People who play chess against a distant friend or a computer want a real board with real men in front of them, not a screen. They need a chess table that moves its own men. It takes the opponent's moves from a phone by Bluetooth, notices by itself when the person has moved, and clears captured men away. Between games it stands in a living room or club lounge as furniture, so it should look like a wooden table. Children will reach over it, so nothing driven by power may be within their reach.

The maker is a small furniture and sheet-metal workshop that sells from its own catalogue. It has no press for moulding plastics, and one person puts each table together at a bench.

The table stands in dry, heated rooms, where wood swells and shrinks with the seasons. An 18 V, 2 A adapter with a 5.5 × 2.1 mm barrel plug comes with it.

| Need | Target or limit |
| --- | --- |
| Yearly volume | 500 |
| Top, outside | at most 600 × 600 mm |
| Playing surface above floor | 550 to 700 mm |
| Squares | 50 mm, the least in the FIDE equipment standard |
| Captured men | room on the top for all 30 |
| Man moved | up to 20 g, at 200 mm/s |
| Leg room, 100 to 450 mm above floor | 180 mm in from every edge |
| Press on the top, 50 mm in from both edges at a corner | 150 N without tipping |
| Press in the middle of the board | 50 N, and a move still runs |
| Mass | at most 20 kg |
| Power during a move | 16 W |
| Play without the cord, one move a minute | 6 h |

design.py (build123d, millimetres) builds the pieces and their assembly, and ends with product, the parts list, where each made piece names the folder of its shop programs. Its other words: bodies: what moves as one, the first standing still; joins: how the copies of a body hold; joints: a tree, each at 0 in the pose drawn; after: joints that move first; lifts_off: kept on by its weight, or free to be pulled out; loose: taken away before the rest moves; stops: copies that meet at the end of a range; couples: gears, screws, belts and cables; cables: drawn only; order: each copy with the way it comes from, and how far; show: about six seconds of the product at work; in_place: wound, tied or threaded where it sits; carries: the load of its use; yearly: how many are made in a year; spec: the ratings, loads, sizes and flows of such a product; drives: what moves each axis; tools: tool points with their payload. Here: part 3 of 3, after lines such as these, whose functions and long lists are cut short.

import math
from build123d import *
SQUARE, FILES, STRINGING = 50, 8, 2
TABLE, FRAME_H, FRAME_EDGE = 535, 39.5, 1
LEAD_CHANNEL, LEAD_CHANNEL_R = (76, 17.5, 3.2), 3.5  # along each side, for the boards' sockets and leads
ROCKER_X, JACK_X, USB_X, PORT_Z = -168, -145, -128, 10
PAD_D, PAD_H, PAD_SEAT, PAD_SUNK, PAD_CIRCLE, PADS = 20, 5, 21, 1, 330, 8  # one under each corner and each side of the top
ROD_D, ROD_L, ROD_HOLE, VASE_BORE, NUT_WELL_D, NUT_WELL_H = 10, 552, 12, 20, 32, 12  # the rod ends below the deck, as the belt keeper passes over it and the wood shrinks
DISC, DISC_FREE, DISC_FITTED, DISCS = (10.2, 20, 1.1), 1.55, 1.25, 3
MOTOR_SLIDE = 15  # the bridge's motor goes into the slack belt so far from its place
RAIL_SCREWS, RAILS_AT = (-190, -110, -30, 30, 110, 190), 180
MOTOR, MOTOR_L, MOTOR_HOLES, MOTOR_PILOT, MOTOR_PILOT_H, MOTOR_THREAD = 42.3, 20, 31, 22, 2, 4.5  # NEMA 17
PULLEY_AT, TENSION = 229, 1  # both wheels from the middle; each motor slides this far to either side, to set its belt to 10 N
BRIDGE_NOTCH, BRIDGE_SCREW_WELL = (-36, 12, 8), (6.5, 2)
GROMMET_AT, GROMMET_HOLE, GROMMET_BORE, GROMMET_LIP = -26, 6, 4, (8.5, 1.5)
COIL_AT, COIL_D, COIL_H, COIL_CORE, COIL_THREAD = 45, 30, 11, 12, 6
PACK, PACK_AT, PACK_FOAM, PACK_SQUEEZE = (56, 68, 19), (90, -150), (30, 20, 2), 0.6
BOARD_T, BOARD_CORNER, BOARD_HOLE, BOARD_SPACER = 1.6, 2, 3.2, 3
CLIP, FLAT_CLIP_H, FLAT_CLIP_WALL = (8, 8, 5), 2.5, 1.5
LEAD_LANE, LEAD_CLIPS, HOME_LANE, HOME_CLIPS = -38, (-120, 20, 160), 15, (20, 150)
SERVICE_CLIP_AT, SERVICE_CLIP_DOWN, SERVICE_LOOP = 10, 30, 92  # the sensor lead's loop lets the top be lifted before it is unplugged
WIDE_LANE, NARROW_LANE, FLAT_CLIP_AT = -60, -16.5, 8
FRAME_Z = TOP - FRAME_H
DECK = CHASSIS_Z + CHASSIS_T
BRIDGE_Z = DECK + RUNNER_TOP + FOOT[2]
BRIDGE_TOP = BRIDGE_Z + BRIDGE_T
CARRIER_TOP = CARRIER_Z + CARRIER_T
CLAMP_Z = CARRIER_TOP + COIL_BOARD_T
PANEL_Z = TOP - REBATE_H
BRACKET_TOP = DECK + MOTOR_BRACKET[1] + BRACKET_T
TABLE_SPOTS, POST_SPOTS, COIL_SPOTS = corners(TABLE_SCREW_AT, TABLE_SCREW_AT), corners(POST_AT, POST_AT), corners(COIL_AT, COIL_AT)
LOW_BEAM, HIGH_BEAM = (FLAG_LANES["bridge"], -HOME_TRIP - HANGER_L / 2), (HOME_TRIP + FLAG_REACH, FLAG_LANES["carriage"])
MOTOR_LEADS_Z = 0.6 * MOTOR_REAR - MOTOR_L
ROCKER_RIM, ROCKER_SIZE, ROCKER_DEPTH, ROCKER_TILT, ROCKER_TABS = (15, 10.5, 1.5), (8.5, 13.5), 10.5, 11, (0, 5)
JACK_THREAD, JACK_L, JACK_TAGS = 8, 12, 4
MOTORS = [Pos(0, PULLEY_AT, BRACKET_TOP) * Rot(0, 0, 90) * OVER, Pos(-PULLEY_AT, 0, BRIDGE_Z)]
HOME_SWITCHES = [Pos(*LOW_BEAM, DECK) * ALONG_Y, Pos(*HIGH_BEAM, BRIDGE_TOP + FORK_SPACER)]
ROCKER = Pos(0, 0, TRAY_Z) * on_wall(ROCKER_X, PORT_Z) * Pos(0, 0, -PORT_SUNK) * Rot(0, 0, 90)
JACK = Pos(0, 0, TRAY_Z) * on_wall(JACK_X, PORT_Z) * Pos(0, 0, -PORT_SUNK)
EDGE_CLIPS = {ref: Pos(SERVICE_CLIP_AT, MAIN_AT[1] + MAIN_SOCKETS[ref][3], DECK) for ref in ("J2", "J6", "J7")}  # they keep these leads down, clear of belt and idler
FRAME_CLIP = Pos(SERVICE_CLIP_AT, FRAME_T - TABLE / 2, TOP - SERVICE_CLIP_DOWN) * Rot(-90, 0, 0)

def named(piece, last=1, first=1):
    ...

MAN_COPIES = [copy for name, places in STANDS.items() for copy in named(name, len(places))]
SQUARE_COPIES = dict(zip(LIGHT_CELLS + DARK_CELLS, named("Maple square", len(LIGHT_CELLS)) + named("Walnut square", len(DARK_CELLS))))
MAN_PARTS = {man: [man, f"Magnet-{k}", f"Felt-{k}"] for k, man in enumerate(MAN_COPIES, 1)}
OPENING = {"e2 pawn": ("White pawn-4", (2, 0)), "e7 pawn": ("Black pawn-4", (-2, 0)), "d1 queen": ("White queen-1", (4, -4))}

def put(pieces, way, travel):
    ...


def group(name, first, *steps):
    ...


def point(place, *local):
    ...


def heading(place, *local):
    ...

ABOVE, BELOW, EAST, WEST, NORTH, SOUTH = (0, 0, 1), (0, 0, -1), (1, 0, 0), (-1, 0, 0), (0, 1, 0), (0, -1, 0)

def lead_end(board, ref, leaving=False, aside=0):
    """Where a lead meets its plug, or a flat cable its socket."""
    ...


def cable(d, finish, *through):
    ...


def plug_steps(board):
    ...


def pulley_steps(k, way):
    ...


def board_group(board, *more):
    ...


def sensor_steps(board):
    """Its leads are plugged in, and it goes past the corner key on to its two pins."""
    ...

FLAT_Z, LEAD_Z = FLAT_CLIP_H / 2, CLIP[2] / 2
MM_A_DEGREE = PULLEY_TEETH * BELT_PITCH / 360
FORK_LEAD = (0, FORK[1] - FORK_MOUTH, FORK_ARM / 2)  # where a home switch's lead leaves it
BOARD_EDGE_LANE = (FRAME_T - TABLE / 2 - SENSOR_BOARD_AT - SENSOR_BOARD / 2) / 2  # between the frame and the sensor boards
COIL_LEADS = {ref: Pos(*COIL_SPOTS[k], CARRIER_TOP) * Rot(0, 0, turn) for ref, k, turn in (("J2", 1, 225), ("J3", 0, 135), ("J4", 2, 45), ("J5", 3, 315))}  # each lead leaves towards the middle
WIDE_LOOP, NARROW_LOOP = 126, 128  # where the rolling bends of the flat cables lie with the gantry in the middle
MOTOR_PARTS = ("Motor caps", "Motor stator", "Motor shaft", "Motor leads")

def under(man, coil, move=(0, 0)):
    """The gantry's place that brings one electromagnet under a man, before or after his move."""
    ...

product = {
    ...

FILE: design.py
    "couples": [couple for k, axis, clamp, way in ((1, "bridge", "Bridge belt clamp-1", -1), (2, "carriage", "Carriage belt clamp-1", 1)) for couple in (
        {"follows": f"{axis} rotor", "drive": axis, "ratio": way / MM_A_DEGREE, "between": [f"Pulley-{k}", clamp], "belt": f"Timing belt-{k}"},
        {"follows": f"{axis} idler", "drive": f"{axis} rotor", "between": [f"Idler wheel-{k}", f"Pulley-{k}"], "belt": f"Timing belt-{k}"})],
    # 0.07 N m running and 0.14 N m holding, on a pitch radius of 5.1; the belt bears 26 N
    "drives": [{"joint": axis, "by": [f"Motor stator-{k}", f"Motor shaft-{k}"], "rated": 13.5, "peak": 26, "speed": 200} for k, axis in ((1, "bridge"), (2, "carriage"))],
    "tools": [{"on": f"Electromagnet-{k}", "at": [x, y, CARRIER_TOP + COIL_H], "payload_kg": 0.02} for k, (x, y) in enumerate(COIL_SPOTS, 1)],
    # Rails: 18 V 2 A from the adapter, by the power socket, J1 and a fuse; 12.6 V 1 A from the charger to the pack on J2, with its fuse and thermistor; 10 to 18 V 2 A from pack or
    # adapter, through the rocker on J3, which cuts drives and logic, to the motor drivers and electromagnets; 3.3 V 2 A from a step-down converter for controller and sensors.
    # Bridge motor: TMC2226, J4, four-core lead. Carriage motor: TMC2226, J5, wide flat cable (two cores a phase end), bridge board J3, four-core lead. Both take up to 1 A, 0.5 A in play.
    # Electromagnets, one at a time, chopped to 1 A for the 3 s of a move, from either supply: the ESP32 reads their current at a shunt, and the rail's voltage. One MOSFET each, J5,
    # wide flat cable, bridge board, narrow flat cable, coil board with flyback diodes and a resettable fuse against shorts, twin leads. A timer opens a second MOSFET in their common
    # return 5 s after it was armed, whatever the ESP32 or the first MOSFET do. Home switches, fed from the motors' rail: inputs of the ESP32, by J6 and by bridge board J4 and the wide flat cable.
    # 500 Hall switches: shift registers on four boards in a chain, J7, five-core leads.
    "cables": [
        *[cable(1.2, colour, ("frame", point(JACK, 0, y, -JACK_L - JACK_TAGS), heading(JACK, 0, 0, -1)), ("frame", (JACK_X - 1 - y / 2, -228, DECK + 6 + y), NORTH), lead_end("Main board-1", "J1", aside=aside))
          for colour, y, aside in (("red rubber", 0, 1), ("black rubber", 2.8, -1))],
        *[cable(1.2, "red rubber", ("frame", point(ROCKER, x, 0, -ROCKER_DEPTH - 6), heading(ROCKER, 0, 0, -1)), ("frame", (-157, -224, DECK + 6.5 + x / 2), (1, 1.2, 0)), lead_end("Main board-1", "J3", aside=aside))
          for x, aside in zip(ROCKER_TABS, (2, -2))],
        cable(3, "black rubber", ("frame", (PACK_AT[0], PACK_AT[1] - PACK[1] / 2, DECK + PACK[2] / 2), SOUTH),
              *[("frame", point(EDGE_CLIPS["J2"], x, 0, LEAD_Z), WEST) for x in (50, 0, -12)], lead_end("Main board-1", "J2")),
        cable(3, "black rubber", ("frame", point(MOTORS[0], 0, -MOTOR / 2 - 4, MOTOR_LEADS_Z), WEST), ("frame", (LEAD_LANE, PULLEY_AT - 2, BRACKET_TOP + 4), (0, -0.3, -1)),
              ("frame", (LEAD_LANE, 200, DECK + 4), (0, -1, -0.15)), *[("frame", (LEAD_LANE, y, DECK + LEAD_Z), SOUTH) for y in LEAD_CLIPS[::-1]], lead_end("Main board-1", "J4")),
        cable(2, "black rubber", ("frame", point(HOME_SWITCHES[0], *FORK_LEAD), EAST), ("frame", point(EDGE_CLIPS["J2"], 23, 12, LEAD_Z), SOUTH), ("frame", point(EDGE_CLIPS["J2"], 23, 0, LEAD_Z + 3), SOUTH),
              *[("frame", point(EDGE_CLIPS["J6"], x, 0, LEAD_Z), WEST) for x in (10, 0, -16)], lead_end("Main board-1", "J6")),
        cable(2.4, "black rubber", lead_end("Main board-1", "J7", leaving=True), *[("frame", point(EDGE_CLIPS["J7"], x, 0, LEAD_Z), EAST) for x in (0, SERVICE_LOOP - 25)],
              ("frame", (SERVICE_LOOP, -248, FRAME_Z - 5), ABOVE), *[("frame", point(FRAME_CLIP, x, 0, LEAD_Z), WEST) for x in (SERVICE_LOOP - 25, 0, -6)],
              ("frame", (-12, BOARD_EDGE_LANE, PANEL_Z - 11), ABOVE), ("frame", (0, BOARD_EDGE_LANE, PANEL_Z + LEAD_CHANNEL[2] / 2), EAST), lead_end("Sensor board-1", "J1")),
        *[cable(2.4, "black rubber", lead_end(f"Sensor board-{k}", "J2", leaving=True), lead_end(f"Sensor board-{k + 1}", "J1")) for k in (1, 2, 3)],
        cable(0.3, "white plastic", lead_end("Main board-1", "J5", leaving=True), ("frame", (WIDE_LANE, -168, DECK + BOARD_SPACER + BOARD_T + 0.95), NORTH),
              ("frame", (WIDE_LANE, -145, DECK + FLAT_Z), NORTH), ("frame", (WIDE_LANE, FLAT_CLIP_AT + CLIP[0] / 2, DECK + FLAT_Z), NORTH),
              ("frame", (WIDE_LANE, WIDE_LOOP - 10, DECK + FLAT_Z), NORTH), ("bridge", (WIDE_LANE, WIDE_LOOP - 10, BRIDGE_Z - BOARD_SPACER - BOARD_T - 0.95), SOUTH), lead_end("Bridge board-1", "J1")),
        cable(0.3, "white plastic", lead_end("Bridge board-1", "J2", leaving=True), ("bridge", (-42, NARROW_LANE, BRIDGE_Z - BOARD_SPACER - BOARD_T - 0.95), EAST),
              ("bridge", (BRIDGE_NOTCH[0], NARROW_LANE, BRIDGE_Z), ABOVE), ("bridge", (-30, NARROW_LANE, BRIDGE_TOP + FLAT_Z), EAST),
              ("bridge", (FLAT_CLIP_AT + CLIP[0] / 2, NARROW_LANE, BRIDGE_TOP + FLAT_Z), EAST), ("bridge", (NARROW_LOOP - 8, NARROW_LANE, BRIDGE_TOP + FLAT_Z), EAST),
              ("carriage", (NARROW_LOOP - 8, NARROW_LANE, CLAMP_Z + 0.95), WEST), lead_end("Coil board-1", "J1")),
        cable(3, "black rubber", ("bridge", point(MOTORS[1], 0, -MOTOR / 2 - 4, MOTOR_LEADS_Z), SOUTH), ("bridge", (12 - PULLEY_AT, -36, BRIDGE_Z - 12), (1, 0, 0.3)),
              ("bridge", (-RAILS_AT, -30, BRIDGE_Z - 7), (1, 0.3, 0)), lead_end("Bridge board-1", "J3")),
        cable(2, "black rubber", ("bridge", point(HOME_SWITCHES[1], *FORK_LEAD), NORTH), ("bridge", (HIGH_BEAM[0] - 8, 27, BRIDGE_TOP + 5), WEST),
              *[("bridge", (x, HOME_LANE, BRIDGE_TOP + LEAD_Z), WEST) for x in (RAILS_AT - 6, *HOME_CLIPS[::-1])], ("bridge", (GROMMET_AT + 6, HOME_LANE, BRIDGE_TOP + 6), WEST),
              *[("bridge", (GROMMET_AT, HOME_LANE, z), BELOW) for z in (BRIDGE_TOP, BRIDGE_Z)], ("bridge", (GROMMET_AT - 2, 7, BRIDGE_Z - 7), (-0.3, -1, 0)), lead_end("Bridge board-1", "J4")),
        *[cable(1.4, "black rubber", lead_end("Coil board-1", ref, leaving=True), ("carriage", point(place, 0, -COIL_D / 2, 2.5), heading(place, 0, 1, 0))) for ref, place in COIL_LEADS.items()],
    ],
    "order": [
        {"put": ["Base-1"]},
        put(named("Floor pad", PADS), BELOW, 10), put("Base plate-1", BELOW, 20),
        group("column", "Column vase-1", put("Column foot-1", BELOW, 30), put("Column head-1", ABOVE, 30), put("Pedestal cross-1", ABOVE, 20), put(named("Column screw", 6, 4), ABOVE, 60)),
        put("@column", ABOVE, 20), put(named("Column screw", 3), BELOW, 60), put("Tie rod-1", ABOVE, ROD_L + 10),
        put("Tie rod washer-1", ABOVE, 25), *[put(disc, ABOVE, 25) for disc in named("Disc spring", DISCS)], put("Tie rod nut-1", ABOVE, 20),
        group("tray", "Tray-1", put(["Power switch-1", "Power switch rocker-1"], heading(ROCKER, 0, 0, 1), 25), put("Power socket-1", heading(JACK, 0, 0, 1), 25),
              put("Power socket nut-1", heading(JACK, 0, 0, -1), 20)),
        put("@tray", ABOVE, 30), put(named("Table spacer", 4), ABOVE, 10),
        group("works", "Chassis-1", put(named("Clinch nut", 4) + named("Rail pin", 2), ABOVE, 10),
              *[put([f"Profile rail-{k}", f"Rail carriage-{k}"], ABOVE, 20) for k in (1, 2)], put(named("Rail screw", 6), ABOVE, 15),
              put(named("Buffer", 4), ABOVE, 15), put(named("Buffer screw, thread lock", 4), ABOVE, 15), put("Home switch-1", ABOVE, 15), put(named("Short switch screw", 2), ABOVE, 15),
              group("pack", "Pack strap-1", put("Foam pad-1", BELOW, 25), put("Battery pack-1", BELOW, 25)), put("@pack", ABOVE, 30), put(named("Bracket screw, thread lock", 10, 9), ABOVE, 15),
              put(named("Board spacer", 4), ABOVE, 10), board_group("Main board-1", "USB socket-1"), put("@main board-1", ABOVE, 20), put(named("Board screw", 4), ABOVE, 15),
              *plug_steps("Main board-1"), put([*named("Cable clip", 3), *named("Cable clip", 8, 6), "Wide flat clip-1"], ABOVE, 10),
              group("leading foot", "Bridge foot-1", put(named("Bridge dowel", 2), ABOVE, 10)),
              put("@leading foot", ABOVE, 20), put("Bridge foot-2", ABOVE, 20), put(named("Foot screw, thread lock", 8), ABOVE, 25),
              group("bridge", "Bridge-1", put("Grommet-1", ABOVE, 10),
                    put(named("Board spacer", 7, 5), BELOW, 10), board_group("Bridge board-1"), put("@bridge board-1", BELOW, 20), put(named("Board screw", 7, 5), BELOW, 15), *plug_steps("Bridge board-1"),
                    put(["Profile rail-3", "Rail carriage-3"], ABOVE, 20), put(named("Rail screw", 18, 13), ABOVE, 15), put(named("Buffer", 6, 5), ABOVE, 15), put(named("Buffer screw, thread lock", 6, 5), ABOVE, 15),
                    put(named("Switch spacer", 2), ABOVE, 10), put("Home switch-2", ABOVE, 15), put(named("Long switch screw", 2), ABOVE, 20), put([*named("Cable clip", 5, 4), "Narrow flat clip-1"], ABOVE, 10),
                    put([f"{part}-2" for part in MOTOR_PARTS], BELOW, 30), put(named("Motor screw, thread lock", 4), ABOVE, 25), *pulley_steps(2, ABOVE),
                    put("Long idler spacer-1", ABOVE, 15), put(["Idler bearing-2", "Idler wheel-2"], ABOVE, 15), put("Long idler screw, thread lock-1", ABOVE, 35),
                    put("Bridge belt clamp-1", BELOW, 20), put("Timing belt-1", BELOW, 15), put("Belt keeper-1", BELOW, 10), put(named("Bridge clamp screw", 2), BELOW, 30)),
              put("@bridge", ABOVE, 40), put(named("Bridge screw", 4), ABOVE, 20), put(named("Rail screw", 12, 7), ABOVE, 15),
              # The idler and the pulley go into the belt's loop, and are drawn out to their places.
              put("Short idler spacer-1", NORTH, 15), put(["Idler bearing-1", "Idler wheel-1"], NORTH, 15), put("Short idler screw, thread lock-1", ABOVE, 30),
              group("bridge motor", [f"{part}-1" for part in MOTOR_PARTS], put("Motor bracket-1", BELOW, 30), put(named("Bracket screw, thread lock", 4), BELOW, 25), *pulley_steps(1, BELOW)),
              {"put": ["@bridge motor"], "path": [[0, -MOTOR_SLIDE, 0], [0, 0, 30]]}, put(named("Bracket screw, thread lock", 8, 5), ABOVE, 15),
              group("carriage", "Magnet carrier-1", put(named("Electromagnet", 4), ABOVE, 15), put(named("Electromagnet screw, thread lock", 4), BELOW, 15), put(named("Glide", 4), ABOVE, 5)),
              put("@carriage", ABOVE, 20), put(named("Carrier screw, thread lock", 4), ABOVE, 15),
              board_group("Coil board-1"), put("@coil board-1", ABOVE, 15), put(named("Coil board screw", 2), ABOVE, 15), *plug_steps("Coil board-1"),
              {"put": ["Timing belt-2"], "in_place": "threaded"},
              put("Carriage belt clamp-1", ABOVE, 15), put(named("Carriage clamp screw", 2), ABOVE, 15),
              put(named("Guide spacer", 2), ABOVE, 25), put("Cable guide-1", ABOVE, 10), put(named("Guide screw, thread lock", 2), ABOVE, 30)),
        put("@works", ABOVE, 40), put(named("Table washer", 4), BELOW, 10), put(named("Table screw", 4), BELOW, 45), put(named("Tray screw", 4), BELOW, 15),
        group("top", "Frame rail-1", put(named("Corner key", 4, 3), NORTH, 15), put("Frame rail-2", EAST, 20), put("Frame rail-4", WEST, 20), put(named("Corner key", 2), NORTH, 50),
              put("Frame rail-3", NORTH, 25), put(named("Wood insert", 4), BELOW, 15),
              group("panel", "Top panel-1",
                    *[put([copy for (rank, file), copy in SQUARE_COPIES.items() if (rank % 2, file % 2) == odd], ABOVE, 5) for odd in ((0, 0), (0, 1), (1, 0), (1, 1))],
                    *[put([f"{band}-{k}", f"{band}-{k + 2}"], ABOVE, 5) for band in ("Stringing", "Border veneer") for k in (1, 2)]),
              put("@panel", ABOVE, 15), put(named("Board pin", 8), BELOW, 10),  # the top is sanded and oiled now, before any board goes on
              *[step for board in named("Sensor board", 4) for step in sensor_steps(board)], put("Cable clip-9", NORTH, 10), put(named("Corner post", 4), BELOW, 15)),
        put("@top", ABOVE, 70), put(named("Corner screw", 4), BELOW, 20),
        *[group(man.lower(), man, put(magnet, BELOW, 10), put(felt, BELOW, 10)) for man, (_, magnet, felt) in MAN_PARTS.items()],
        *[put(f"@{man.lower()}", ABOVE, 90) for man in MAN_COPIES],
    ],
    "show": [step for name, (man, move) in OPENING.items() for step in (
        {"move": under(man, 0), "seconds": 1.1}, {"move": {**under(man, 0, move), name: round(SQUARE * math.hypot(*move), 1)}, "seconds": round(0.3 * math.hypot(*move) + 0.2, 1)})],
    "carries": [{"on": ["Top panel-1"], "newtons": 50}],
    "spec": {"size": [TABLE, TABLE, None], "grams": 11000 + 4500, "volts": 18, "watts": 16},  # the mass is an estimate, plus the steel base plate; the watts are those of a move
}
